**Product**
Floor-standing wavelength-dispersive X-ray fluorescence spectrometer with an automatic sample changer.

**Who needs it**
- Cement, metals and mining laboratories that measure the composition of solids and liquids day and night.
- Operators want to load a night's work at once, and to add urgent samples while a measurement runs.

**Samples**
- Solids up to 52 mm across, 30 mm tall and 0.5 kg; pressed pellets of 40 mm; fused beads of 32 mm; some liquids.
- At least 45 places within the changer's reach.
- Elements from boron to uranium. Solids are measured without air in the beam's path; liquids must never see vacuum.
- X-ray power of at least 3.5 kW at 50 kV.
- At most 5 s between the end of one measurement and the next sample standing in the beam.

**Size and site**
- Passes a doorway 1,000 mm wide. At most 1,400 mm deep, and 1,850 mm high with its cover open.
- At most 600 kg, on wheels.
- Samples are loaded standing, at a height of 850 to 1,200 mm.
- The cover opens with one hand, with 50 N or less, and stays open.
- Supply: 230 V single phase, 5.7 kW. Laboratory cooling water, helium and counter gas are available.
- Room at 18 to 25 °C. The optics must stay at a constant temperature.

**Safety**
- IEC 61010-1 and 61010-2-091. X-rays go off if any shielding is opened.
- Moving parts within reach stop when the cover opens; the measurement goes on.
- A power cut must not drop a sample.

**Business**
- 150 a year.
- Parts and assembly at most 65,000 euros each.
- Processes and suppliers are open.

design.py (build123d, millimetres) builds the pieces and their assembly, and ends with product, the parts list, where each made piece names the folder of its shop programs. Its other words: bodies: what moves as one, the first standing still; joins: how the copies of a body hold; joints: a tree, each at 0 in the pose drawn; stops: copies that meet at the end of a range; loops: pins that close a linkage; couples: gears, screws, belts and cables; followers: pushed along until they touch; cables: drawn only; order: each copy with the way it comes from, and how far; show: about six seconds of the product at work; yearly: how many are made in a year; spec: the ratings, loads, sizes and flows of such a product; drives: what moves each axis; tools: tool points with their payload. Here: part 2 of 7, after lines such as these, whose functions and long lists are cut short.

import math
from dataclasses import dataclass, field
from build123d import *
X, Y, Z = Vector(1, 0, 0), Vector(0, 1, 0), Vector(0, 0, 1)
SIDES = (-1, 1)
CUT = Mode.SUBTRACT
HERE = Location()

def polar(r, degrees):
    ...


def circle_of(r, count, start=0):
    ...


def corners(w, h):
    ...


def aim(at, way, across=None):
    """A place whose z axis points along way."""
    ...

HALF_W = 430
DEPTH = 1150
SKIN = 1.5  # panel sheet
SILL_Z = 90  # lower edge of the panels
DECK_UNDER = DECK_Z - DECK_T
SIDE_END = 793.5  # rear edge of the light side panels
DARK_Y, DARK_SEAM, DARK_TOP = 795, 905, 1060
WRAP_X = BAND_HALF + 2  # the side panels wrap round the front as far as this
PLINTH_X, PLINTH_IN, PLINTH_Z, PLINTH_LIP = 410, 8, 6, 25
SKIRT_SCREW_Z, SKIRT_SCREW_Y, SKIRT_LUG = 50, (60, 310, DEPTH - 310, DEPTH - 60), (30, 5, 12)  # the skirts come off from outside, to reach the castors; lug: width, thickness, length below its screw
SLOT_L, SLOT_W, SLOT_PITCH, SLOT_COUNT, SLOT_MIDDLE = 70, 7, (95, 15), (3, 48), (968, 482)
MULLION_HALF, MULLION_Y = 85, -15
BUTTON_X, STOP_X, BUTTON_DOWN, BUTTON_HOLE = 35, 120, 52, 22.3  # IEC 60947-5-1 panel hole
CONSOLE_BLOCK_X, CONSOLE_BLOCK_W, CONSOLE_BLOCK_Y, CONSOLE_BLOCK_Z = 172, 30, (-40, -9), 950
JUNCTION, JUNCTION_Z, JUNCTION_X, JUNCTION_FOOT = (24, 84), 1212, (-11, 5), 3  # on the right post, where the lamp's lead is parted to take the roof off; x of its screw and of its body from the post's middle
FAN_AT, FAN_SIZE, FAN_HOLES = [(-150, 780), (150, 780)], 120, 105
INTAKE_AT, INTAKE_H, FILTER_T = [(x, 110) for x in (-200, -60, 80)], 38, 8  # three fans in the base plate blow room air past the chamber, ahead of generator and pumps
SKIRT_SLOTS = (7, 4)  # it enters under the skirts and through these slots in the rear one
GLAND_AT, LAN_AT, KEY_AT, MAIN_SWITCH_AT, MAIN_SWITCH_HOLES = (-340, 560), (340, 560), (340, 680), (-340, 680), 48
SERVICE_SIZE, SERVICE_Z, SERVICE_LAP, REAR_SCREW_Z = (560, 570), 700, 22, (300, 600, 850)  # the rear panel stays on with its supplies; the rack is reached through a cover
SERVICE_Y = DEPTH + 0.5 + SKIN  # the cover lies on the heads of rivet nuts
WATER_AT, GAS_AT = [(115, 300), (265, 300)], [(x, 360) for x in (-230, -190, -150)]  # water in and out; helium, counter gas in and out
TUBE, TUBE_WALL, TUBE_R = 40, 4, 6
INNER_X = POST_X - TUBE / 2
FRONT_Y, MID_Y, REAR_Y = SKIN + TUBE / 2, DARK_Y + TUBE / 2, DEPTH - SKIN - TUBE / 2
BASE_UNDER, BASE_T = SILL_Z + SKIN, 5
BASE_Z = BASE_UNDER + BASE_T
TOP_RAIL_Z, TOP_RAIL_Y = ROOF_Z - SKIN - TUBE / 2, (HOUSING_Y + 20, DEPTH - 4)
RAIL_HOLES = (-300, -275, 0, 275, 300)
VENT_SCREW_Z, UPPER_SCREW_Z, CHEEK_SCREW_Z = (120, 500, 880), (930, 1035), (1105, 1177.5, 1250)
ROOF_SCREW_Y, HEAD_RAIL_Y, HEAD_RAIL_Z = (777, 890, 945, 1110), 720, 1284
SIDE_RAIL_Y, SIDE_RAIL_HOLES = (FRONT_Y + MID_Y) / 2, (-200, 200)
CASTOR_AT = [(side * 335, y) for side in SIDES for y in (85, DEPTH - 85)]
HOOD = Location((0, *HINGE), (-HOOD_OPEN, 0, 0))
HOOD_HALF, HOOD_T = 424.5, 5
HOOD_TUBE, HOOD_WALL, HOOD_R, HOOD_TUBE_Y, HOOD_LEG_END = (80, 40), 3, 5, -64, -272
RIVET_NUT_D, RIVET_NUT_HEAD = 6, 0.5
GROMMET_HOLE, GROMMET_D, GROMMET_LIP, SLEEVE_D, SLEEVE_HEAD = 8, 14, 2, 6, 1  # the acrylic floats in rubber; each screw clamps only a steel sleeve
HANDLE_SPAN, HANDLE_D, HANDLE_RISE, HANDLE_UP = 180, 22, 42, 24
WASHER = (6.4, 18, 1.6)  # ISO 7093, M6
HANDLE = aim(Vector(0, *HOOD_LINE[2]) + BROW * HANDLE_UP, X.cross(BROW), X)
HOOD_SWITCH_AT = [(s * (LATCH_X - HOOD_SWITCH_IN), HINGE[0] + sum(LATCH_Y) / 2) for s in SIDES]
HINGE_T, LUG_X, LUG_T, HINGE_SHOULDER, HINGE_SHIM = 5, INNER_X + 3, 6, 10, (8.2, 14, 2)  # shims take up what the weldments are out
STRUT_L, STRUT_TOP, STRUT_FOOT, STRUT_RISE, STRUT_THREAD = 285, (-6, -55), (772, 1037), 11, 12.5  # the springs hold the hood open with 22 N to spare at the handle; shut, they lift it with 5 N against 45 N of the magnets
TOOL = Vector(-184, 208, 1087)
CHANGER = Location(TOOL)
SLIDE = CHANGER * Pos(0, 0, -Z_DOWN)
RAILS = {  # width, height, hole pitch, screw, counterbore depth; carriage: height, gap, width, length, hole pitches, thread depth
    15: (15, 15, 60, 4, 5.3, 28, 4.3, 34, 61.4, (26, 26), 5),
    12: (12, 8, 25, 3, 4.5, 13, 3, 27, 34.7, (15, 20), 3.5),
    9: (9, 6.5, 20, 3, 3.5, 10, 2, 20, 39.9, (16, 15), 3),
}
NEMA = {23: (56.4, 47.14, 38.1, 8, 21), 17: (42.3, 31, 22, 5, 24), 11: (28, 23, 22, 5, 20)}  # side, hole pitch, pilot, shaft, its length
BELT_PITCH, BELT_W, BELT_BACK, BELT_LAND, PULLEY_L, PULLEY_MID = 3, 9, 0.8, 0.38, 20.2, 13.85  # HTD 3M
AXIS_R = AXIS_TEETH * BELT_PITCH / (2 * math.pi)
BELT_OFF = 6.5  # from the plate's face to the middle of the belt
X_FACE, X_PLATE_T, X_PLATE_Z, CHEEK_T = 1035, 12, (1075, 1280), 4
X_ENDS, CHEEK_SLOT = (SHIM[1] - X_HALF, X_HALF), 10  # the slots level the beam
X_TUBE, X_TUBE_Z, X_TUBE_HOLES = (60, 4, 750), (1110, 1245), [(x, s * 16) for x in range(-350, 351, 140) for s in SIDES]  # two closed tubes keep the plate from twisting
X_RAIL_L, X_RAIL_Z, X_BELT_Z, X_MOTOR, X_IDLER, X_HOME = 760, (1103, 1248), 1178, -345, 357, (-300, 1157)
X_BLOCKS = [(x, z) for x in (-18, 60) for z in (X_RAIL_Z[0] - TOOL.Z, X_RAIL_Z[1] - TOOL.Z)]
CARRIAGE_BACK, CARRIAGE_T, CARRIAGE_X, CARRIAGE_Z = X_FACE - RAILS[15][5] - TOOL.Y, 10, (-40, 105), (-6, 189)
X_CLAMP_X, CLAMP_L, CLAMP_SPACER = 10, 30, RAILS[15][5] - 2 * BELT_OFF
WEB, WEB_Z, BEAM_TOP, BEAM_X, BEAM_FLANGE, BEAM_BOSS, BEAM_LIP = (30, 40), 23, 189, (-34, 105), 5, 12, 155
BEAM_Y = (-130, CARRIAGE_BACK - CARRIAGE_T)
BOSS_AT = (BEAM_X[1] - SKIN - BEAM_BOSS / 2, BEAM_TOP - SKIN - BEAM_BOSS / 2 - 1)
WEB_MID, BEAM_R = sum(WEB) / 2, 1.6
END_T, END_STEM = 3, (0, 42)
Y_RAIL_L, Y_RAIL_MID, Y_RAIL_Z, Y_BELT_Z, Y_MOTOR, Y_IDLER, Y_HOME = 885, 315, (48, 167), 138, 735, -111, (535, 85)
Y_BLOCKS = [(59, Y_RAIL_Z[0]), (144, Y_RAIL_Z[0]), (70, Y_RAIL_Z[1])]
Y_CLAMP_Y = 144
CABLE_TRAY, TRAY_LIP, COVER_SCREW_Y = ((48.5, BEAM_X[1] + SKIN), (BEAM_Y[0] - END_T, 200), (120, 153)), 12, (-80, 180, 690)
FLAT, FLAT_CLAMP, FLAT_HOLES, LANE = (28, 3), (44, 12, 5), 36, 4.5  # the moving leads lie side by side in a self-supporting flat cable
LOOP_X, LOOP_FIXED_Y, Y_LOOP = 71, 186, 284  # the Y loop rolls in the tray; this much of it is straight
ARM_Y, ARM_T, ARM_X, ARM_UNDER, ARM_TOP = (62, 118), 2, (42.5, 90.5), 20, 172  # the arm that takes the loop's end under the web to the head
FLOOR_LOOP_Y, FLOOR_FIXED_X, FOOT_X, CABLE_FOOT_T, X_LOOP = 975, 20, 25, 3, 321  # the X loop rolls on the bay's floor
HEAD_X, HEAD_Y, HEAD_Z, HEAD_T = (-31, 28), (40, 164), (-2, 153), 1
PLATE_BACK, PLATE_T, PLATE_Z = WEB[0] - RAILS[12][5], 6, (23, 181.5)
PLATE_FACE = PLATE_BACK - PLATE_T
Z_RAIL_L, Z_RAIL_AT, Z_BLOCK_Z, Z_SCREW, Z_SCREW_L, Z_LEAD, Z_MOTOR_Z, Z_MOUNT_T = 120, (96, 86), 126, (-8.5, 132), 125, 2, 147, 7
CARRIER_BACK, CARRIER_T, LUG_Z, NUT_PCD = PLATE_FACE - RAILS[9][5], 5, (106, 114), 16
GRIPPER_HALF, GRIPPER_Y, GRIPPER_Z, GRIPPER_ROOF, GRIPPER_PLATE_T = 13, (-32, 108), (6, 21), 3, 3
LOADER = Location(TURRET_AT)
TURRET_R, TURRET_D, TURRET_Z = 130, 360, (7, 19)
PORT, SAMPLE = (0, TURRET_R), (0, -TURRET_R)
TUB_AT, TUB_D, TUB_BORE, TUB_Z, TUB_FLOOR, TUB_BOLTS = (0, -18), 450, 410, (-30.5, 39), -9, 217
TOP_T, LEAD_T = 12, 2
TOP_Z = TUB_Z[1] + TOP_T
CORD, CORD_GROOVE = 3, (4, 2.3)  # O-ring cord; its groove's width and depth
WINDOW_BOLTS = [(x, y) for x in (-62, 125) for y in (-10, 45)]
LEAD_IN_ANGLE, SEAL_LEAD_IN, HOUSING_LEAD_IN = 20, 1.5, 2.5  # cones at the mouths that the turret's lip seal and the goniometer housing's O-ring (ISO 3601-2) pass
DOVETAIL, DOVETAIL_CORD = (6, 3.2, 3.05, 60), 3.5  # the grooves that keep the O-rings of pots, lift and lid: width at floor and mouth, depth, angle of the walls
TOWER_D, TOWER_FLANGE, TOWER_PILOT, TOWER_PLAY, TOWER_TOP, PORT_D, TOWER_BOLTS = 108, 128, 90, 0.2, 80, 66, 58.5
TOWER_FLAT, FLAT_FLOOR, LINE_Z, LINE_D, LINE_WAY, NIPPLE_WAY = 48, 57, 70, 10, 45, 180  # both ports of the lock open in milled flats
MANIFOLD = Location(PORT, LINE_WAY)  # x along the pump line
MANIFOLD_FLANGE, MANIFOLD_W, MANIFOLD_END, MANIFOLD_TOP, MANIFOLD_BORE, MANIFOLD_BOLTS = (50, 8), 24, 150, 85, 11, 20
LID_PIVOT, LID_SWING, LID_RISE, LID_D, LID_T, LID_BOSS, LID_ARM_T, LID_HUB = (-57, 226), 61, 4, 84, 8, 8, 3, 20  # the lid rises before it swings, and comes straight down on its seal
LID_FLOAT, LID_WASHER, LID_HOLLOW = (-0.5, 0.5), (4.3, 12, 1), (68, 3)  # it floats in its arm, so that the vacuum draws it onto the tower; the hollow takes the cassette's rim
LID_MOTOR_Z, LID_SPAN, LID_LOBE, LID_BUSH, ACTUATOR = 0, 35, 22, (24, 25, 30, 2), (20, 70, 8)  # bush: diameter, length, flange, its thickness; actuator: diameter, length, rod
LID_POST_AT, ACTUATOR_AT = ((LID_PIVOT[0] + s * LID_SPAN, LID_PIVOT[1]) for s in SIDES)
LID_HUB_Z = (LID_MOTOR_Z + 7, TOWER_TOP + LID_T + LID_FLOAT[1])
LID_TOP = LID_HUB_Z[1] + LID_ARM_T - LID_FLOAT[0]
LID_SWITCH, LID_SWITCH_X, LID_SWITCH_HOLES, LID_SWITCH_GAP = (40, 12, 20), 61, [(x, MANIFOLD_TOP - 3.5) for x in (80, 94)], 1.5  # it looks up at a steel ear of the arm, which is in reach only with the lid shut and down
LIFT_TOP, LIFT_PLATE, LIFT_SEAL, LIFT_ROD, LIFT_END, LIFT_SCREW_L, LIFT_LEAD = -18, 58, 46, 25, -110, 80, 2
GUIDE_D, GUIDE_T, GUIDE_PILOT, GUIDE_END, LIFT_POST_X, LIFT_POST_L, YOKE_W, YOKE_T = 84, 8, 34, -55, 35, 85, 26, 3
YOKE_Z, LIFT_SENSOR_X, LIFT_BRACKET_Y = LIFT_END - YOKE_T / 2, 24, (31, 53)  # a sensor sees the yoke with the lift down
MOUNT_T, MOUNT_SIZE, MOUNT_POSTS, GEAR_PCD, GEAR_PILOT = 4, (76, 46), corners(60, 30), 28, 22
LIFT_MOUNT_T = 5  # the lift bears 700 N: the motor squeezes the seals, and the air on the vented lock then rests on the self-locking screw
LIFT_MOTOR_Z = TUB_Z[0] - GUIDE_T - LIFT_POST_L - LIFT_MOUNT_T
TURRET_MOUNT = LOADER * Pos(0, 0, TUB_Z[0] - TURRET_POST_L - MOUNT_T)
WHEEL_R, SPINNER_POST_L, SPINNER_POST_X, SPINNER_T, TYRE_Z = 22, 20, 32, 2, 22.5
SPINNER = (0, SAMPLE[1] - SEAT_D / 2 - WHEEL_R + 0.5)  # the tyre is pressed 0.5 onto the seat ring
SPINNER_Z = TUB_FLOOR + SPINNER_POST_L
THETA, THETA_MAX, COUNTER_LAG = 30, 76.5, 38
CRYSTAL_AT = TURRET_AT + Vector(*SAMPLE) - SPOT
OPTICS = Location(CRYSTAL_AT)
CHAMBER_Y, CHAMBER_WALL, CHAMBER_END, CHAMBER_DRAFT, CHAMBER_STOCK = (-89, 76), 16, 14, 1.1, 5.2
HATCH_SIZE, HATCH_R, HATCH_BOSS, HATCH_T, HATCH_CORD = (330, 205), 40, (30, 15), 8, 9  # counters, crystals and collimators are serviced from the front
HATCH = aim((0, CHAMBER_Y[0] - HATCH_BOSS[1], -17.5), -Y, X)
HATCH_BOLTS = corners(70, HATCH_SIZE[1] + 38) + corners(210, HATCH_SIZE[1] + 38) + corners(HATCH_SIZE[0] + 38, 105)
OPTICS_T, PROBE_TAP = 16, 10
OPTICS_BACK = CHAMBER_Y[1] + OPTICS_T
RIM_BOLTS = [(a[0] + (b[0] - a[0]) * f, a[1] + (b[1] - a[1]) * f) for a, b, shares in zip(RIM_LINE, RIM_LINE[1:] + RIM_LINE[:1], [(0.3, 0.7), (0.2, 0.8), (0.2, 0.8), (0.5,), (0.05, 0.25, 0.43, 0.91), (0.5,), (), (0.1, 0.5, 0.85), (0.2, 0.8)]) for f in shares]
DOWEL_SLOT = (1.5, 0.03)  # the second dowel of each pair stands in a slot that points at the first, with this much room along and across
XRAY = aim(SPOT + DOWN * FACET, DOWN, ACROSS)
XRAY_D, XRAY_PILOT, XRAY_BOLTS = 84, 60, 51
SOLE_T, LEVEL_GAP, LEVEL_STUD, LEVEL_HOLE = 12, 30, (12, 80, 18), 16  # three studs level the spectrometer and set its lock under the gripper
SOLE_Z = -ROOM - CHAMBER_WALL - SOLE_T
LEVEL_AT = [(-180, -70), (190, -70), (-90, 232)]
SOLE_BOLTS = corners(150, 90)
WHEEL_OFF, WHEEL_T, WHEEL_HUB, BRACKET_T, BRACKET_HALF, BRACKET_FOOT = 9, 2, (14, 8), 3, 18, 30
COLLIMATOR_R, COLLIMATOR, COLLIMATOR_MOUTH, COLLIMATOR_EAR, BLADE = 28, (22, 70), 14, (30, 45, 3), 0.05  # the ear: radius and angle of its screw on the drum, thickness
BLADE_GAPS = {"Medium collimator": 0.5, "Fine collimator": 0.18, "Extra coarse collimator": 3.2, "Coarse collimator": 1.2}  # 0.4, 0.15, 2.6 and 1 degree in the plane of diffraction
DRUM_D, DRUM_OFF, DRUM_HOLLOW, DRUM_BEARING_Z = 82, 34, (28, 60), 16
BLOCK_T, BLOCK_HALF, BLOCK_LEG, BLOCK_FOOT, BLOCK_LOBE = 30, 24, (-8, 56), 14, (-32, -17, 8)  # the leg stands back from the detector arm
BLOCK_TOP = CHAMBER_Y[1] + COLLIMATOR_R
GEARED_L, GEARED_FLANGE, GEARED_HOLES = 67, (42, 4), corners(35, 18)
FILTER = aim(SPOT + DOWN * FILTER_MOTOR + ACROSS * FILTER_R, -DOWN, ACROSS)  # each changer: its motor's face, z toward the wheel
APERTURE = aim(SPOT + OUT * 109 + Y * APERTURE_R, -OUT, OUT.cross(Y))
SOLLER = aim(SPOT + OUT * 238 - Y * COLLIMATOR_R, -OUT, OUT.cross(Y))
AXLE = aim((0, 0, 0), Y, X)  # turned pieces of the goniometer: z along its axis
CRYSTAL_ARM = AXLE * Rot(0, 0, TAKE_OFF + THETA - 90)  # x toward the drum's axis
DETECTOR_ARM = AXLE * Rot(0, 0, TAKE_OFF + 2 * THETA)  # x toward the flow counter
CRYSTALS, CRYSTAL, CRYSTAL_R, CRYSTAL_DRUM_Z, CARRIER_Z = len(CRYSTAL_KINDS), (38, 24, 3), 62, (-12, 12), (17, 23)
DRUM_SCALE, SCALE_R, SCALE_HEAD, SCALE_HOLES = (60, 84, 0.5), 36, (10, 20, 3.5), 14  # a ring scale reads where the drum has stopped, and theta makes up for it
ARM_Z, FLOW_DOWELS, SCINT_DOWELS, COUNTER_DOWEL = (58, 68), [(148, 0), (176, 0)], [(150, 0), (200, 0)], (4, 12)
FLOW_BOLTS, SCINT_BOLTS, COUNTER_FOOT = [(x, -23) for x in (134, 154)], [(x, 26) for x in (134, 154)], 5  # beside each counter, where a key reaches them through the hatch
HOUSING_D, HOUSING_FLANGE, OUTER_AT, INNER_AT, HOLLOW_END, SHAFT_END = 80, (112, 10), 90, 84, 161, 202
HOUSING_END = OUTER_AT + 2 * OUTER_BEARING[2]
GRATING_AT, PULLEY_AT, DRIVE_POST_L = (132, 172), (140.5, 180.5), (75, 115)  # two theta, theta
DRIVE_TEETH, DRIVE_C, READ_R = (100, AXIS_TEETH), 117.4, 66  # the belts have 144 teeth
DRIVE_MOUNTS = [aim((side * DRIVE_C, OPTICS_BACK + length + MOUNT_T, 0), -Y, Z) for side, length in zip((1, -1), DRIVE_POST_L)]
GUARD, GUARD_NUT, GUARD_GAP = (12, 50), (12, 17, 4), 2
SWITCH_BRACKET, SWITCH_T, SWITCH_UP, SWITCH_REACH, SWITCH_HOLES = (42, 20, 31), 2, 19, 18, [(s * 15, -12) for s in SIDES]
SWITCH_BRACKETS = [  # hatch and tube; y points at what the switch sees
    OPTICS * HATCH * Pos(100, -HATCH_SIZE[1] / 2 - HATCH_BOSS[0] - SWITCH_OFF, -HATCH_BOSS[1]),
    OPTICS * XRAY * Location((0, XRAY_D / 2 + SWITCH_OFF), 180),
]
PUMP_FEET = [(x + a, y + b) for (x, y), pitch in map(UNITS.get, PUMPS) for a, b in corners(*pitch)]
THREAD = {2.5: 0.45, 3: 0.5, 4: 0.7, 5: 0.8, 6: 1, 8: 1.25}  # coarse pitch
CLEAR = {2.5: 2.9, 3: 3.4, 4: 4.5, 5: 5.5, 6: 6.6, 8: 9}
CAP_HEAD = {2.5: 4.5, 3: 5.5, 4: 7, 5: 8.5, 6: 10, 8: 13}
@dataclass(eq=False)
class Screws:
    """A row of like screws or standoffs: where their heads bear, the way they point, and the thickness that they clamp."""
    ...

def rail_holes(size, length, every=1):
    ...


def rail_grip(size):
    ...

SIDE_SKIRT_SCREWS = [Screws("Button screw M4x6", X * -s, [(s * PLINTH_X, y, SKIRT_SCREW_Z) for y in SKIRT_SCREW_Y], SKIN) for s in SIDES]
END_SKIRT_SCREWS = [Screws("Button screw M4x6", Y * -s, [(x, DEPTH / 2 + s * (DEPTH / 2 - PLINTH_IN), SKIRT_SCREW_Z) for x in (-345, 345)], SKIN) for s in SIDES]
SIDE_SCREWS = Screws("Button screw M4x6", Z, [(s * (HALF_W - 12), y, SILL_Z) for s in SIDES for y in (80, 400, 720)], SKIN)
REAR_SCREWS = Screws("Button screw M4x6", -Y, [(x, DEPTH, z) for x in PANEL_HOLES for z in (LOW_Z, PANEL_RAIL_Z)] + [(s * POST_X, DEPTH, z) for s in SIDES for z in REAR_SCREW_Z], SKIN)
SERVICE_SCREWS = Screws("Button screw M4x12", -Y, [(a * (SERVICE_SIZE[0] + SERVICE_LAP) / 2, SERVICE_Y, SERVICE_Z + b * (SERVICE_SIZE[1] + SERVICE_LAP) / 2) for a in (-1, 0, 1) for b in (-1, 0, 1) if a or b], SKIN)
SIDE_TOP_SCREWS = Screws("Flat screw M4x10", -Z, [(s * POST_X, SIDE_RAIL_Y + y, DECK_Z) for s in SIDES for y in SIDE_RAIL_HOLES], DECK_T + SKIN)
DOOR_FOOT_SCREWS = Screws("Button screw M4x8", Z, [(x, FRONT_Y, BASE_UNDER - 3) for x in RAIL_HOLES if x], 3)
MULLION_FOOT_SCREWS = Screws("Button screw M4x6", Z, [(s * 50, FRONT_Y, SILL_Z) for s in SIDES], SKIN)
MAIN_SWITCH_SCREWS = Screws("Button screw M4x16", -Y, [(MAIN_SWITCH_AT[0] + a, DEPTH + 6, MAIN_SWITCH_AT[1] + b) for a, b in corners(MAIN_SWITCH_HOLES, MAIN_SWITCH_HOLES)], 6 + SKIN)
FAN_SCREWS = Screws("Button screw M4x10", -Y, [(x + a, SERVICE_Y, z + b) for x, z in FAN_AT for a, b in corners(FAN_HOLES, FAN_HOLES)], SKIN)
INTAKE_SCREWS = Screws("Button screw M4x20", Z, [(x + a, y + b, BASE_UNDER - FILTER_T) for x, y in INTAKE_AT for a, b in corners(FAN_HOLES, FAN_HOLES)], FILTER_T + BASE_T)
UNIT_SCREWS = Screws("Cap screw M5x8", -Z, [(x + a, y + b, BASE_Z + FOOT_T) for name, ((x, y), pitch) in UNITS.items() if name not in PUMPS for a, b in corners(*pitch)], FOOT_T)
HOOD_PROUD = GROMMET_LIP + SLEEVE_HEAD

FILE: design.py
HANDLE_SCREWS = Screws("Button screw M6x16", Z, [(s * HANDLE_SPAN / 2, 0, -HOOD_T - WASHER[2]) for s in SIDES], HOOD_T + WASHER[2], HOOD * HANDLE, "hood")
# X axis
X_POST_SCREWS = [Screws(f"Button screw M4x{length}", X * s, [(x, y, z) for y in (MID_Y, REAR_Y) for z in CHEEK_SCREW_Z], INNER_X - abs(x)) for s, x, length in zip(SIDES, X_ENDS, (12, 8))]
X_END_SCREWS = [Screws("Flat screw M5x16", X * -s, [(x + s * CHEEK_T, X_FACE + X_PLATE_T / 2, z) for z in (1125, 1230)], CHEEK_T) for s, x in zip(SIDES, X_ENDS)]
X_TUBE_SCREWS = Screws("Cap screw M6x12", -Y, [(x, X_FACE + X_PLATE_T + X_TUBE[1], z + up) for z in X_TUBE_Z for x, up in X_TUBE_HOLES], X_TUBE[1])
X_RAIL_SCREWS = Screws("Cap screw M4x16", Y, [(x, X_FACE - rail_grip(15), z) for x in rail_holes(15, X_RAIL_L) for z in X_RAIL_Z], rail_grip(15))
X_MOTOR_SCREWS = Screws("Cap screw M4x12", -Y, [(X_MOTOR + a, X_FACE + X_PLATE_T + 5, X_BELT_Z + b) for a, b in corners(NEMA[23][1], NEMA[23][1])], 5)
X_IDLER_SCREW = Screws("Cap screw M5x20", -Y, [(X_IDLER, X_FACE + X_PLATE_T, X_BELT_Z)], X_PLATE_T)
X_BLOCK_SCREWS = Screws("Cap screw M4x10", Y, [(x + a, CARRIAGE_BACK - 5.5, z + b) for x, z in X_BLOCKS for a, b in corners(*RAILS[15][9])], 5.5, CHANGER, "beam")
X_CLAMP_Z = X_BELT_Z - AXIS_R - TOOL.Z
X_CLAMP_SCREWS = Screws("Cap screw M3x30", Y, [(X_CLAMP_X + s * 9, BEAM_Y[1], X_CLAMP_Z - 8) for s in SIDES], CARRIAGE_T + CLAMP_SPACER, CHANGER, "beam")
BEAM_SCREWS = Screws("Cap screw M5x20", -Y, [(WEB_MID, CARRIAGE_BACK, z) for z in (42, 62, 112, 135)] + [(BOSS_AT[0], CARRIAGE_BACK, BOSS_AT[1])], CARRIAGE_T, CHANGER, "beam")
# Y axis
END_SCREWS = Screws("Button screw M4x10", Y, [(WEB_MID, BEAM_Y[0] - END_T, z) for z in (36, 178)] + [(BOSS_AT[0], BEAM_Y[0] - END_T, BOSS_AT[1])], END_T, CHANGER, "beam")
BEAM_COVER_SCREWS = Screws("Button screw M3x6", -X, [(BEAM_X[1], COVER_SCREW_Y[2], BOSS_AT[1] - 1)], SKIN, CHANGER, "beam")
CABLE_TRAY_SCREWS = Screws("Button screw M3x8", -X, [(CABLE_TRAY[0][1], y, BOSS_AT[1] - 1) for y in COVER_SCREW_Y[:2]], 2 * SKIN, CHANGER, "beam")
CABLE_FOOT_SCREWS = Screws("Button screw M3x8", Z, [(FOOT_X + s * 8, CARRIAGE_BACK - CARRIAGE_T / 2, CARRIAGE_Z[0] - CABLE_FOOT_T) for s in SIDES], CABLE_FOOT_T, CHANGER, "beam")
ARM_CABLE_SCREWS = Screws("Button screw M3x8", -X, [(PLATE_BACK + ARM_T, y, 29) for y in (ARM_Y[0] + 8, ARM_Y[1] - 8)], ARM_T, CHANGER, "head")
FLAT_CLAMPS = [  # both ends of the X loop, both ends of the Y loop; y runs along the cable into the loop
    aim((FLOOR_FIXED_X, FLOOR_LOOP_Y, DECK_UNDER + SKIN), Z, Y), CHANGER * aim((FOOT_X, FLOOR_LOOP_Y - TOOL.Y, CARRIAGE_Z[0] - CABLE_FOOT_T), -Z, -Y),
    CHANGER * aim((LOOP_X + 2.5, LOOP_FIXED_Y, CABLE_TRAY[2][0] + SKIN), Z, -X), CHANGER * aim((LOOP_X - 2.5, ARM_Y[0] + FLAT_CLAMP[1] / 2, ARM_TOP), Z, -X),
]
FLAT_SCREWS = [Screws("Button screw M3x8", -Z, [(s * FLAT_HOLES / 2, 0, FLAT_CLAMP[2]) for s in SIDES], FLAT_CLAMP[2], at, body) for at, body in zip(FLAT_CLAMPS, ("frame", "beam", "beam", "head"))]
Y_RAIL_SCREWS = Screws("Cap screw M3x10", X, [(WEB[0] - rail_grip(12), Y_RAIL_MID + y, z) for y in rail_holes(12, Y_RAIL_L)[1::3] for z in Y_RAIL_Z], rail_grip(12), CHANGER, "beam")
Y_MOTOR_SCREWS = Screws("Cap screw M4x12", -X, [(WEB[1] + 5, Y_MOTOR + a, Y_BELT_Z + b) for a, b in corners(NEMA[23][1], NEMA[23][1])], 5, CHANGER, "beam")
Y_IDLER_SCREW = Screws("Cap screw M5x20", -X, [(WEB[1], Y_IDLER, Y_BELT_Z)], WEB[1] - WEB[0], CHANGER, "beam")
Y_BLOCK_SCREWS = Screws("Cap screw M3x6", X, [(PLATE_BACK - 3, y + a, z + b) for y, z in Y_BLOCKS for a, b in corners(*RAILS[12][9])], 3, CHANGER, "head")
Y_CLAMP_Z = Y_BELT_Z - AXIS_R
Y_CLAMP_SCREWS = Screws("Cap screw M3x12", X, [(PLATE_FACE, Y_CLAMP_Y + s * 9, Y_CLAMP_Z - 8) for s in SIDES], PLATE_T, CHANGER, "head")
# Head
HEAD_COVER_SCREWS = [Screws("Button screw M3x6", Y * -s, [(PLATE_FACE + PLATE_T / 2, y, z) for z in heights], HEAD_T, CHANGER, "head") for s, y, heights in zip(SIDES, HEAD_Y, [(148,), (80, 125)])]
Z_RAIL_SCREWS = Screws("Cap screw M3x8", X, [(PLATE_FACE - rail_grip(9), Z_RAIL_AT[0], Z_RAIL_AT[1] + z) for z in rail_holes(9, Z_RAIL_L)], rail_grip(9), CHANGER, "head")
Z_MOUNT_SCREWS = Screws("Cap screw M3x12", -X, [(PLATE_BACK, Z_SCREW[1] + s * 9, Z_MOTOR_Z - Z_MOUNT_T / 2) for s in SIDES], PLATE_T, CHANGER, "head")
Z_MOTOR_SCREWS = Screws("Cap screw M3x10", Z, [(Z_SCREW[0] + a, Z_SCREW[1] + b, Z_MOTOR_Z - Z_MOUNT_T) for a, b in corners(NEMA[17][1], NEMA[17][1])], Z_MOUNT_T, CHANGER, "head")
Z_BLOCK_SCREWS = Screws("Cap screw M3x6", X, [(CARRIER_BACK - 3.5, Z_RAIL_AT[0] + b, Z_BLOCK_Z + a) for a, b in corners(*RAILS[9][9])], 3.5, SLIDE, "slide")
Z_NUT_SCREWS = Screws("Cap screw M3x10", -Z, [(Z_SCREW[0], Z_SCREW[1] + s * NUT_PCD / 2, LUG_Z[1] + 3.5) for s in SIDES], 3.5, SLIDE, "slide")
GRIPPER_SCREWS = Screws("Cap screw M3x20", Z, [(-5.5, Z_RAIL_AT[0] + s * 7, GRIPPER_Z[0]) for s in SIDES], GRIPPER_Z[1] - GRIPPER_Z[0], SLIDE, "slide")
GRIPPER_PLATE_SCREWS = Screws("Flat screw M3x10", Z, [(s * 9.6, y, GRIPPER_Z[0] - GRIPPER_PLATE_T) for s in SIDES for y in (0, 56)], GRIPPER_PLATE_T, SLIDE, "slide")
# Loader
TUB_SCREWS = Screws("Cap screw M6x20", -Z, [(SAMPLE[0] + x, SAMPLE[1] + y, TUB_Z[0] + 12) for x, y in WINDOW_BOLTS], 12, LOADER)
TOP_SCREWS = Screws("Button screw M5x20", -Z, [(TUB_AT[0] + x, TUB_AT[1] + y, TOP_Z) for x, y in circle_of(TUB_BOLTS, 12)[:3] + circle_of(TUB_BOLTS, 12)[4:]], TOP_T, LOADER)
TOWER_SCREWS = Screws("Cap screw M4x10", -Z, [(PORT[0] + x, PORT[1] + y, TOP_Z + 5) for x, y in circle_of(TOWER_BOLTS, 4)], 5, LOADER)
MANIFOLD_SCREWS = Screws("Cap screw M4x16", -X, [(TOWER_FLAT + MANIFOLD_FLANGE[1], s * MANIFOLD_BOLTS, LINE_Z) for s in SIDES], MANIFOLD_FLANGE[1], LOADER * MANIFOLD)
LID_SWITCH_SCREWS = Screws("Cap screw M3x20", Y, [(x, -MANIFOLD_W / 2 - LID_SWITCH[1], z) for x, z in LID_SWITCH_HOLES], LID_SWITCH[1], LOADER * MANIFOLD)
TURRET_SCREWS = Screws("Cap screw M4x20", -Z, [(x, y, TURRET_Z[1]) for x, y in circle_of(16, 4)], TURRET_Z[1] - TURRET_Z[0], LOADER, "turret")
TURRET_SET = Screws("Set screw M4x5", -X, [(8, 0, -42)], 0, LOADER, "turret")
TURRET_POSTS = Screws("Standoff M4x20", Z, [(x, y, TUB_Z[0]) for x, y in MOUNT_POSTS], 0, LOADER)
TURRET_MOUNT_SCREWS = TURRET_POSTS.topped("Cap screw M4x10", MOUNT_T)
GEAR_MOTORS = [TURRET_MOUNT, LOADER * Pos(*LID_PIVOT, LID_MOTOR_Z), *(OPTICS * at for at in DRIVE_MOUNTS)]  # transfer, lid, two theta, theta
GEAR_MOTOR_SCREWS = [Screws("Cap screw M3x8", -Z, [(x, y, MOUNT_T) for x, y in circle_of(GEAR_PCD / 2, 4, 45)], MOUNT_T, at, body) for at, body in zip(GEAR_MOTORS, ("frame", "lid yoke", "frame", "frame"))]
LID_POST = Screws("Standoff M5x50", Z, [(*LID_POST_AT, TUB_Z[1])], 0, LOADER)
ACTUATOR_SCREW = Screws("Button screw M4x20", -Z, [(*ACTUATOR_AT, TOP_Z)], TOP_T, LOADER)
LID_SET = Screws("Set screw M4x6", -X, [(LID_PIVOT[0] + 9, LID_PIVOT[1], LID_MOTOR_Z + 15)], 0, LOADER, "lid")
LID_ARM_SCREWS = Screws("Cap screw M3x10", -Z, [(LID_PIVOT[0] + s * 5.5, LID_PIVOT[1], LID_HUB_Z[1] + LID_ARM_T) for s in SIDES], LID_ARM_T, LOADER, "lid")
LID_SCREW = Screws("Button screw M4x5", -Z, [(*PORT, LID_TOP + LID_WASHER[2])], LID_WASHER[2], LOADER, "lid disc")  # short, so that its blind hole leaves a wall over the vacuum
GUIDE_SCREWS = Screws("Cap screw M4x14", Z, [(PORT[0] + x, PORT[1] + y, TUB_Z[0] - GUIDE_T) for x, y in circle_of(35, 4, 45)], GUIDE_T, LOADER)
LIFT_POSTS = Screws("Standoff M5x85", Z, [(PORT[0] + s * LIFT_POST_X, PORT[1], TUB_Z[0] - GUIDE_T) for s in SIDES], 0, LOADER)
LIFT_MOUNT_SCREWS = LIFT_POSTS.topped("Cap screw M5x12", LIFT_MOUNT_T)
LIFT_MOTOR_SCREWS = Screws("Cap screw M4x10", Z, [(PORT[0] + a, PORT[1] + b, LIFT_MOTOR_Z - 5) for a, b in corners(NEMA[23][1], NEMA[23][1])], 5, LOADER)
LIFT_BRACKET_SCREWS = Screws("Button screw M4x6", -Z, [(PORT[0] + LIFT_SENSOR_X + s * 11.5, PORT[1] + LIFT_BRACKET_Y[1] - 7, LIFT_MOTOR_Z + LIFT_MOUNT_T + SWITCH_T) for s in SIDES], SWITCH_T, LOADER)
LIFT_NUT_SCREWS = Screws("Cap screw M3x12", Z, [(PORT[0] + x, PORT[1] + y, LIFT_END - YOKE_T - 3.5) for x, y in circle_of(NUT_PCD / 2, 2, 90)], YOKE_T + 3.5, LOADER, "lift")
SPINNER_POSTS = Screws("Standoff M4x20", -Z, [(s * SPINNER_POST_X, SPINNER[1], TUB_FLOOR) for s in SIDES], 0, LOADER)
SPINNER_PLATE_SCREWS = SPINNER_POSTS.topped("Button screw M4x8", SPINNER_T)
SPINNER_MOTOR_SCREWS = Screws("Cap screw M2.5x5", -Z, [(s * 7.5, SPINNER[1], SPINNER_Z + SPINNER_T) for s in SIDES], SPINNER_T, LOADER)
SPINNER_SET = Screws("Set screw M3x4", -X, [(5.5, SPINNER[1], TYRE_Z + 5.4)], 0, LOADER, "spinner rotor")
# Optics
RIM_SCREWS = Screws("Cap screw M5x25", -Y, [(x, OPTICS_BACK, z) for x, z in RIM_BOLTS], OPTICS_T, OPTICS)
SOLE_SCREWS = Screws("Cap screw M6x20", Z, [(x, y, SOLE_Z) for x, y in SOLE_BOLTS], SOLE_T, OPTICS)
HATCH_SCREWS = Screws("Cap screw M5x16", -Z, [(x, y, HATCH_T) for x, y in HATCH_BOLTS], HATCH_T, OPTICS * HATCH)
SWITCH_SCREWS = [Screws("Button screw M4x8", -Z, [(x, y, SWITCH_T) for x, y in SWITCH_HOLES], SWITCH_T, at) for at in SWITCH_BRACKETS]
XRAY_SCREWS = Screws("Cap screw M6x16", -Z, [(x, y, 8) for x, y in circle_of(XRAY_BOLTS, 4, 45)], 8, OPTICS * XRAY)

HOUSING_SCREWS = Screws("Cap screw M5x16", -Z, [(x, y, OPTICS_BACK + HOUSING_FLANGE[1]) for x, y in circle_of(49, 4, 45)], HOUSING_FLANGE[1], OPTICS * AXLE)
CAP_SCREWS = Screws("Cap screw M4x10", -Z, [(x, y, HOUSING_END + 3) for x, y in circle_of(35.5, 4)], 3, OPTICS * AXLE)
ARM_SCREWS = Screws("Cap screw M4x16", Z, [(x, y, ARM_Z[0]) for x, y in circle_of(29, 4, 45)], ARM_Z[1] - ARM_Z[0], OPTICS * DETECTOR_ARM, "detector arm")
COUNTERS = [OPTICS * DETECTOR_ARM * Rot(0, 0, -lag) for lag in (0, COUNTER_LAG)]
COUNTER_SCREWS = [Screws("Cap screw M4x12", Z, [(x, y, ARM_Z[0] - COUNTER_FOOT) for x, y in bolts], COUNTER_FOOT, at, "detector arm") for bolts, at in zip((FLOW_BOLTS, SCINT_BOLTS), COUNTERS)]
CARRIER_SCREWS = Screws("Cap screw M4x12", Z, [(x, y, CARRIER_Z[0]) for x, y in circle_of(13.5, 3, 60)], CARRIER_Z[1] - CARRIER_Z[0], OPTICS * CRYSTAL_ARM, "crystal arm")
CRYSTAL_MOTOR = CRYSTAL_ARM * aim((CRYSTAL_R, 0, CARRIER_Z[1]), -Z, X)
CHANGERS = {"filter": FILTER, "aperture": APERTURE, "collimator": SOLLER}
SMALL_MOTOR_SCREWS = {name: Screws("Cap screw M2.5x5", -Z, [(a, b, BRACKET_T) for a, b in corners(NEMA[11][1], NEMA[11][1])], BRACKET_T, OPTICS * CHANGERS[name]) for name in ("filter", "aperture")}
GEARED_SCREWS = Screws("Cap screw M3x10", Z, [(a, b, -GEARED_FLANGE[1]) for a, b in GEARED_HOLES], GEARED_FLANGE[1], OPTICS * SOLLER)
CRYSTAL_MOTOR_SCREWS = Screws("Cap screw M3x10", -Z, [(a, b, 6) for a, b in corners(NEMA[17][1], NEMA[17][1])], 6, OPTICS * CRYSTAL_MOTOR, "crystal arm")
SCALE_SCREWS = Screws("Cap screw M2.5x8", -Z, [(CRYSTAL_R - SCALE_R, s * SCALE_HOLES / 2, CARRIER_Z[1]) for s in SIDES], CARRIER_Z[1] - CARRIER_Z[0], OPTICS * CRYSTAL_ARM, "crystal arm")
BRACKET_SCREWS = {name: Screws("Cap screw M4x10", Y, [(s * 10, CHAMBER_Y[1] - CHANGERS[name].position.Y - BRACKET_T, -19) for s in SIDES], BRACKET_T, OPTICS * CHANGERS[name]) for name in SMALL_MOTOR_SCREWS}
BLOCK_SCREWS = Screws("Cap screw M5x20", Y, [(35, BLOCK_TOP - BLOCK_FOOT, BLOCK_T / 2 + s * 8) for s in SIDES], BLOCK_FOOT, OPTICS * SOLLER)
WHEEL_SETS = {name: Screws("Set screw M3x4", X * -side, [(6 * side, 0, z)], 0, OPTICS * CHANGERS[name], f"{name} wheel") for name, z, side in (("filter", 15, -1), ("aperture", 15, 1), ("collimator", 6.5, 1))}  # the filter wheel's looks up through the top window
CRYSTAL_SET = Screws("Set screw M3x4", X, [(-6, 0, 18)], 0, OPTICS * CRYSTAL_MOTOR, "crystal drum")
COLLIMATOR_SCREWS = Screws("Flat screw M3x10", -Z, [(x, y, DRUM_OFF + COLLIMATOR[1] + COLLIMATOR_EAR[2]) for x, y in circle_of(COLLIMATOR_EAR[0], len(BLADE_GAPS), COLLIMATOR_EAR[1])], COLLIMATOR_EAR[2], OPTICS * SOLLER, "collimator wheel")
DRIVE_POSTS = [Screws(f"Standoff M4x{length}", Z, [(x, y, MOUNT_T + length) for x, y in MOUNT_POSTS], 0, OPTICS * at) for at, length in zip(DRIVE_MOUNTS, DRIVE_POST_L)]
DRIVE_MOUNT_SCREWS = [posts.topped("Cap screw M4x10", MOUNT_T) for posts in DRIVE_POSTS]
READ_POSTS = [Screws(f"Standoff M4x{z - OPTICS_BACK}", -Z, [(s * 10, side * READ_R, OPTICS_BACK) for s in SIDES], 0, OPTICS * AXLE) for side, z in zip(SIDES, GRATING_AT)]
READ_SCREWS = [posts.topped("Cap screw M4x16", 10) for posts in READ_POSTS]
X_MOTOR_AT = aim((X_MOTOR, X_FACE + X_PLATE_T, X_BELT_Z), -Y, Z)
Y_MOTOR_AT = CHANGER * aim((WEB[1], Y_MOTOR, Y_BELT_Z), -X, -Y)
SMALL_PULLEYS = {  # where each stands on its motor's shaft
    "x rotor": X_MOTOR_AT * Pos(0, 0, X_PLATE_T + BELT_OFF - PULLEY_MID),
    "y rotor": Y_MOTOR_AT * Pos(0, 0, WEB[1] - WEB[0] + BELT_OFF - PULLEY_MID),
    **{name: OPTICS * at * Pos(0, 0, at.position.Y - z - 2 * PULLEY_MID) for name, at, z in zip(("detector rotor", "crystal rotor"), DRIVE_MOUNTS, PULLEY_AT)},
}
PULLEY_SETS = {name: Screws(f"Set screw M4x{length}", -X, [(flat + length, 0, 3.75)], 0, at, name) for (name, at), (flat, length) in zip(SMALL_PULLEYS.items(), [(3.5, 4)] * 2 + [(3, 5)] * 2)}
SHAFT_ENDS = {"detector arm": 35, "crystal arm": 12}  # diameters under the gratings and large pulleys
LARGE_PULLEY_SETS = [Screws("Set screw M4x8", -Y, [(0, d / 2 + 8, z + 3.75)], 0, OPTICS * AXLE, name) for (name, d), z in zip(SHAFT_ENDS.items(), PULLEY_AT)]
GRATING_SETS = [Screws("Set screw M3x6", -Y, [(0, d / 2 + 6, z + 2)], 0, OPTICS * AXLE, name) for (name, d), z in zip(SHAFT_ENDS.items(), GRATING_AT)]


# ---------------------------------------------------------------- features
def block(x, y, z, mode=Mode.ADD):
    with Locations((sum(x) / 2, sum(y) / 2, sum(z) / 2)):
        Box(abs(x[1] - x[0]), abs(y[1] - y[0]), abs(z[1] - z[0]), mode=mode)


def rod(places, d, length, mode=Mode.ADD):
    with Locations(*places):
        Cylinder(d / 2, length, align=(Align.CENTER, Align.CENTER, Align.MIN), mode=mode)


def disc(d, z, at=((0, 0),), mode=Mode.ADD):
    rod([(x, y, min(z)) for x, y in at], d, abs(z[1] - z[0]), mode)


def bore(d, z, at=((0, 0),)):
    disc(d, z, at, CUT)


def drill(points, way, d, depth):
    rod([aim(p, way) for p in points], d, depth, CUT)


def lead_in(mouth, d, length):
    """A cone that opens a bore toward its mouth, whose z axis points out of the piece."""
    with Locations(mouth):
        Cone(d / 2, d / 2 + length * math.tan(math.radians(LEAD_IN_ANGLE)), length, align=(Align.CENTER, Align.CENTER, Align.MAX), mode=CUT)


def outline(plane, points, r=0):
    with BuildSketch(plane) as sketch:
        with BuildLine():
            Polyline(points, close=True)
        make_face()
        if r:
            fillet(sketch.vertices(), r)
    return sketch.sketch


def oblong(plane, x, y, r):
    return outline(plane, [(x[0], y[0]), (x[1], y[0]), (x[1], y[1]), (x[0], y[1])], r)


def hull(plane, rounds):
    """The outline drawn round circles (x, y, r), listed counter-clockwise."""
    touch = []
    for (x0, y0, r0), (x1, y1, r1) in zip(rounds, rounds[1:] + rounds[:1]):
        touch.append(math.degrees(math.atan2(y1 - y0, x1 - x0) - math.acos((r0 - r1) / math.hypot(x1 - x0, y1 - y0))))
    with BuildSketch(plane) as sketch:
        with BuildLine():
            for k, (x, y, r) in enumerate(rounds):
                CenterArc((x, y), r, touch[k - 1], (touch[k] - touch[k - 1]) % 360)
                x1, y1, r1 = rounds[(k + 1) % len(rounds)]
                Line(Vector(x, y) + polar(r, touch[k]), Vector(x1, y1) + polar(r1, touch[k]))
        make_face()
    return sketch.sketch


def slots(plane, at, length, width, turn=0):
    with BuildSketch(plane) as sketch:
        with Locations(*at):
            SlotOverall(length, width, turn)
    return sketch.sketch


def dowel_slot(mouth, d, deep):
    """A slot for a dowel, along the x axis of its mouth, whose z axis points out of the piece."""
    extrude(slots(Plane(mouth), [(0, 0)], d + DOWEL_SLOT[0], d + DOWEL_SLOT[1]), -deep, mode=CUT)


def turned(points):
    """Revolves a half section given as (diameter, z), or (diameter, z, chamfer)."""
    path = []
    for before, point, after in zip(points[-1:] + points[:-1], points, points[1:] + points[:1]):
        a, p, b = (Vector(q[0] / 2, q[1]) for q in (before, point, after))
        path += [p + (q - p).normalized() * point[2] for q in (a, b)] if len(point) > 2 else [p]
    revolve(outline(Plane.XZ, path).faces(), Axis.Z)


def ring(inner, outer, z):
    turned([(inner, z[0]), (outer, z[0]), (outer, z[1]), (inner, z[1])])


def flange(start, end, out, up, depth, t, angle=90, r=None):
    """A bend and the flange after it. The sheet's outer face ends on the line from start to end, running along out; depth is measured outside."""
    r = t if r is None else r
    centre, run = Vector(0, r + t), Vector(*polar(1, angle))
    straight = depth - (r + t) * math.tan(math.radians(angle / 2))
    outer, inner = ([centre + polar(radius, k * angle / 2 - 90) for k in range(3)] for radius in (r + t, r))
    with BuildSketch(Plane(origin=start, x_dir=out, z_dir=out.cross(up))) as section:
        with BuildLine():
            ThreePointArc(*outer)
            Polyline(outer[2], outer[2] + run * straight, inner[2] + run * straight, inner[2])
            ThreePointArc(*inner)
            Line(inner[0], outer[0])
        make_face()
    along = Vector(end) - Vector(start)
    extrude(section.sketch, along.length, dir=along.normalized())


def pan(x, y, z, face, flanges, t=SKIN):
    """A sheet on one face of the box x, y, z, with flanges folded in along the named sides: {side: depth}, or (depth, from, to)."""
    ways = {"x": X, "y": Y, "z": Z}
    box = {"x": sorted(x), "y": sorted(y), "z": sorted(z)}
    flat = {k: [v[0] + 2 * t * ("-" + k in flanges), v[1] - 2 * t * ("+" + k in flanges)] for k, v in box.items()}
    outer, inward = (box[face[1]][0], 1) if face[0] == "-" else (box[face[1]][1], -1)
    flat[face[1]] = [outer, outer + inward * t]
    block(flat["x"], flat["y"], flat["z"])
    for side, size in flanges.items():
        (along,) = set("xyz") - {face[1], side[1]}
        depth, *span = size if isinstance(size, tuple) else (size, *flat[along])
        line = ways[face[1]] * outer + ways[side[1]] * flat[side[1]][side[0] == "+"]
        flange(line + ways[along] * span[0], line + ways[along] * span[1], ways[side[1]] * (1 if side[0] == "+" else -1), ways[face[1]] * inward, depth, t)


def tube_section(plane, w=TUBE, h=TUBE, wall=TUBE_WALL, r=TUBE_R):
    with BuildSketch(plane) as section:
        RectangleRounded(w, h, r)
        RectangleRounded(w - 2 * wall, h - 2 * wall, r - wall, mode=CUT)
    return section.sketch


def groove(plane, points, r):
    """The groove for an O-ring cord along an outline, cut into the plane."""
    middle = outline(Plane.XY, points, r).wire()
    with BuildSketch(plane) as path:
        add(Face(middle.offset_2d(CORD_GROOVE[0] / 2)))
        add(Face(middle.offset_2d(-CORD_GROOVE[0] / 2)), mode=CUT)
    extrude(path.sketch, -CORD_GROOVE[1], mode=CUT)


def dovetail(ring_d, z):
    """The groove that keeps an O-ring of this bore in a face at the height z, with the hole where the cutter enters."""
    (floor, mouth, deep, angle), middle = DOVETAIL, (ring_d + DOVETAIL_CORD) / 2
    wall = [(floor / 2, z - deep), (mouth / 2, z - deep + (floor - mouth) / 2 * math.tan(math.radians(angle))), (mouth / 2, z)]
    revolve(outline(Plane.XZ, [(middle + r, h) for r, h in wall] + [(middle - r, h) for r, h in wall[::-1]]).faces(), Axis.Z, mode=CUT)
    bore(floor + 0.5, (z - deep, z), [(middle, 0)])


def clear(rows, frame=HERE, sunk=0):
    """Clearance holes for these screws, counterbored by sunk, or countersunk for flat heads."""
    for s in rows if isinstance(rows, list) else [rows]:
        places = s.places(frame)
        rod([p * Pos(0, 0, -s.grip) for p in places], CLEAR[s.d], s.grip, CUT)
        if sunk:
            rod(places, CAP_HEAD[s.d] + (0.5 if s.d < 4 else 1), sunk, CUT)
        if s.kind == "Flat screw":
            with Locations(*places):
                Cone(CLEAR[s.d] / 2, 1.12 * s.d, 1.12 * s.d - CLEAR[s.d] / 2, align=(Align.CENTER, Align.CENTER, Align.MAX), mode=CUT)


def tap(rows, frame=HERE, through=0):
    """Tapped holes for these screws: through a wall, or blind with the tap drill running on."""
    for s in rows if isinstance(rows, list) else [rows]:
        pitch, places = THREAD[s.d], s.places(frame)
        depth = through or s.shank - s.grip + 1.5 * pitch
        rod([p * Pos(0, 0, -s.grip - depth) for p in places], s.d, depth, CUT)
        if not through:
            rod([p * Pos(0, 0, -s.grip - depth - 2 * pitch) for p in places], s.d - pitch, 2 * pitch, CUT)


def tap_set(s, frame, wall, reach=2):
    """The radial thread for a set screw, from reach inside its tip out through the wall."""
    rod([p * Pos(0, 0, -s.length - reach) for p in s.places(frame)], s.d, wall + reach, CUT)


def rivet_nut_holes(row, frame):
    rod([p * Pos(0, 0, -row.grip - RIVET_NUT_HEAD - HOOD_WALL) for p in row.places(frame)], RIVET_NUT_D, HOOD_WALL, CUT)


def grommet_holes(row, frame):
    rod([p * Pos(0, 0, -HOOD_PROUD - HOOD_T) for p in row.places(frame)], GROMMET_HOLE, HOOD_T, CUT)


def mirrored(part):
    with BuildPart() as other:
        add(mirror(part, Plane.YZ, mode=Mode.PRIVATE))
    return other.part


# ---------------------------------------------------------------- frame
def make_base_plate():
    with BuildPart() as plate:
        extrude(oblong(Plane.XY.offset(BASE_UNDER), (3.5 - HALF_W, HALF_W - 3.5), (3.5, DEPTH - 3.5), 4), BASE_T)
        bore(13, (BASE_UNDER, BASE_Z), CASTOR_AT)
        bore(5, (BASE_UNDER, BASE_Z), PUMP_FEET)  # M5 for the dampers
        bore(FAN_SIZE - 5, (BASE_UNDER, BASE_Z), INTAKE_AT)
        clear(INTAKE_SCREWS)
        tap([SIDE_SCREWS, DOOR_FOOT_SCREWS, MULLION_FOOT_SCREWS, UNIT_SCREWS], through=BASE_T)
    return plate.part


def make_front_post():
    with BuildPart() as post:
        extrude(tube_section(Plane.XY), DECK_UNDER - 3.5 - BASE_Z)
    return post.part


def make_tall_post():
    with BuildPart() as post:
        extrude(tube_section(Plane.XY), TOP_RAIL_Z - TUBE / 2 - BASE_Z)
        drill([(TUBE / 2, 0, z - BASE_Z) for z in VENT_SCREW_Z + UPPER_SCREW_Z], -X, 4, TUBE_WALL)
        drill([(-TUBE / 2, 0, z - BASE_Z) for z in CHEEK_SCREW_Z], X, 4, TUBE_WALL)
        drill([(JUNCTION_X[0], -TUBE / 2, JUNCTION_Z - BASE_Z)], Y, 4, TUBE_WALL)
        for s in SIDES:
            drill([(0, s * TUBE / 2, z - BASE_Z) for z in REAR_SCREW_Z], Y * -s, 4, TUBE_WALL)
    return post.part


def make_cross_rail():
    with BuildPart() as rail:
        extrude(tube_section(Plane.YZ), INNER_X, both=True)
        for way in (Y, Z):
            drill([X * x + way * TUBE / 2 for x in RAIL_HOLES], -way, 4, TUBE_WALL)
        drill([(s * CONSOLE_BLOCK_X, TUBE / 2, 0) for s in SIDES], -Y, 4, TUBE_WALL)
        bore(GUARD[0] + 6, (-TUBE, TUBE), [(x, 0) for x, _ in HOOD_SWITCH_AT])  # for the hood's switches
    return rail.part


def make_chamber_rail():
    with BuildPart() as rail:
        extrude(tube_section(Plane.YZ), INNER_X, both=True)
        studs = [(round(CRYSTAL_AT.X + x, 1), 0) for x, y in LEVEL_AT]
        bore(13.5, (0, TUBE), studs)
        bore(25, (-TUBE, 0), studs)  # for the nut and its socket
    return rail.part


def make_side_rail():
    with BuildPart() as rail:
        extrude(tube_section(Plane.XZ), (MID_Y - FRONT_Y - TUBE) / 2, both=True)
        drill([(0, y, TUBE / 2) for y in SIDE_RAIL_HOLES], -Z, 4, TUBE_WALL)
    return rail.part


def make_short_rail():
    with BuildPart() as rail:
        extrude(tube_section(Plane.XZ), (REAR_Y - MID_Y - TUBE) / 2, both=True)
    return rail.part


def make_right_top_rail():
    with BuildPart() as rail:
        extrude(tube_section(Plane.XZ.offset(-TOP_RAIL_Y[0])), TOP_RAIL_Y[0] - TOP_RAIL_Y[1])
        drill([(0, y, TUBE / 2) for y in ROOF_SCREW_Y], -Z, 4, TUBE_WALL)
        drill([(-TUBE / 2, HEAD_RAIL_Y + 25, 0)], X, 4, TUBE_WALL)
    return rail.part


def make_left_top_rail():
    return mirrored(make_right_top_rail())


def make_strut_lug():
    reach = DARK_Y - STRUT_FOOT[0]
    with BuildPart() as lug:
        extrude(outline(Plane.YZ, [(-12, -10), (reach, -20), (reach, 20), (-12, 10)], 2), LUG_T)
        drill([(0, 0, 0)], X, 6, LUG_T)
    return lug.part


def make_skirt_lug():
    wide, thick, below = SKIRT_LUG
    with BuildPart() as lug:
        extrude(oblong(Plane.XY, (-wide / 2, wide / 2), (-below, BASE_UNDER - SKIRT_SCREW_Z), 2), -thick)
        bore(4, (-thick, 0))
    return lug.part


# ---------------------------------------------------------------- panels
def make_side_skirt():
    with BuildPart() as skirt:
        pan((PLINTH_X - PLINTH_LIP, PLINTH_X), (PLINTH_IN, DEPTH - PLINTH_IN), (PLINTH_Z, BASE_UNDER - 1), "+x", {"-z": PLINTH_LIP})
        clear(SIDE_SKIRT_SCREWS[1])
    return skirt.part


def make_end_skirt():
    half, lip = PLINTH_X - 2, PLINTH_X - PLINTH_LIP - 1
    with BuildPart() as skirt:
        pan((-half, half), (PLINTH_IN, PLINTH_IN + PLINTH_LIP), (PLINTH_Z, BASE_UNDER - 1), "-y", {"-z": (PLINTH_LIP, -lip, lip)})
        for x in ((-316, -263), (-MULLION_HALF, MULLION_HALF), (263, 316)):  # notches for the door brackets and the mullion
            block(x, (0, 50), (BASE_UNDER - 6.5, BASE_UNDER), CUT)
        for s in SIDES:  # bend reliefs
            block((s * lip, s * half), (0, 50), (PLINTH_Z, PLINTH_Z + 4.5), CUT)
        clear(END_SKIRT_SCREWS[0])
    return skirt.part


def make_rear_skirt():
    with BuildPart() as skirt:
        add(make_end_skirt())
        with BuildSketch(Plane.XZ.offset(-PLINTH_IN)):
            with Locations((0, SKIRT_SCREW_Z)), GridLocations(*SLOT_PITCH, *SKIRT_SLOTS):
                SlotOverall(SLOT_L, SLOT_W)
        extrude(amount=-SKIN, mode=CUT)
    return skirt.part


def make_right_side_panel():
    with BuildPart() as panel:
        pan((WRAP_X, HALF_W), (0, SIDE_END), (SILL_Z, DECK_UNDER), "+x", {"+z": 32, "-z": 19, "-y": HALF_W - WRAP_X})
        block((WRAP_X, HALF_W - 2 * SKIN - 1), (0, SKIN), (SILL_Z, DECK_UNDER))
        clear([SIDE_SCREWS, SIDE_TOP_SCREWS])
    return panel.part


def make_left_side_panel():
    return mirrored(make_right_side_panel())


def make_vent_panel():
    slot = slots(Plane.XY, [SLOT_MIDDLE], SLOT_L, SLOT_W).wire()
    pattern = [Plane.YZ * place * slot for place in GridLocations(*SLOT_PITCH, *SLOT_COUNT).local_locations]
    with BuildPart() as panel:
        extrude(Face(oblong(Plane.YZ, (DARK_Y, DEPTH), (SILL_Z, DARK_SEAM - 1), 1).wire(), pattern), SKIN, dir=X)
        drill([(0, y, z) for y in (MID_Y, REAR_Y) for z in VENT_SCREW_Z], X, CLEAR[4], SKIN)
    return panel.part


def make_upper_panel():
    with BuildPart() as panel:
        extrude(oblong(Plane.YZ, (DARK_Y, DEPTH), (DARK_SEAM + 1, DARK_TOP), 1), SKIN)
        drill([(0, y, z) for y in (MID_Y, REAR_Y) for z in UPPER_SCREW_Z], X, CLEAR[4], SKIN)
    return panel.part


def make_rear_panel():
    with BuildSketch(Plane.XZ.offset(-DEPTH)) as sheet:
        add(oblong(Plane.XY, (SKIN - HALF_W, HALF_W - SKIN), (SILL_Z, DARK_TOP), 1))
        with Locations((0, SERVICE_Z)):
            RectangleRounded(*SERVICE_SIZE, 20, mode=CUT)
        with Locations(GLAND_AT):
            Circle(25.3 / 2, mode=CUT)
        with Locations(LAN_AT, KEY_AT, *WATER_AT):
            Circle(BUTTON_HOLE / 2, mode=CUT)
        with Locations(MAIN_SWITCH_AT, *GAS_AT):
            Circle(12.3 / 2, mode=CUT)
    with BuildPart() as panel:
        extrude(sheet.sketch, SKIN)
        drill([(x, DEPTH, z) for x, _, z in SERVICE_SCREWS.at], -Y, RIVET_NUT_D, SKIN)
        clear([REAR_SCREWS, MAIN_SWITCH_SCREWS])
    return panel.part


def make_service_cover():
    with BuildSketch(Plane.XZ.offset(-SERVICE_Y)) as sheet:
        with Locations((0, SERVICE_Z)):
            RectangleRounded(*(size + 2 * SERVICE_LAP for size in SERVICE_SIZE), 8)
        with Locations(*FAN_AT), GridLocations(1, 11, 1, 9):
            SlotOverall(88, SLOT_W, mode=CUT)
    with BuildPart() as cover:
        extrude(sheet.sketch, SKIN)
        clear([SERVICE_SCREWS, FAN_SCREWS])
    return cover.part
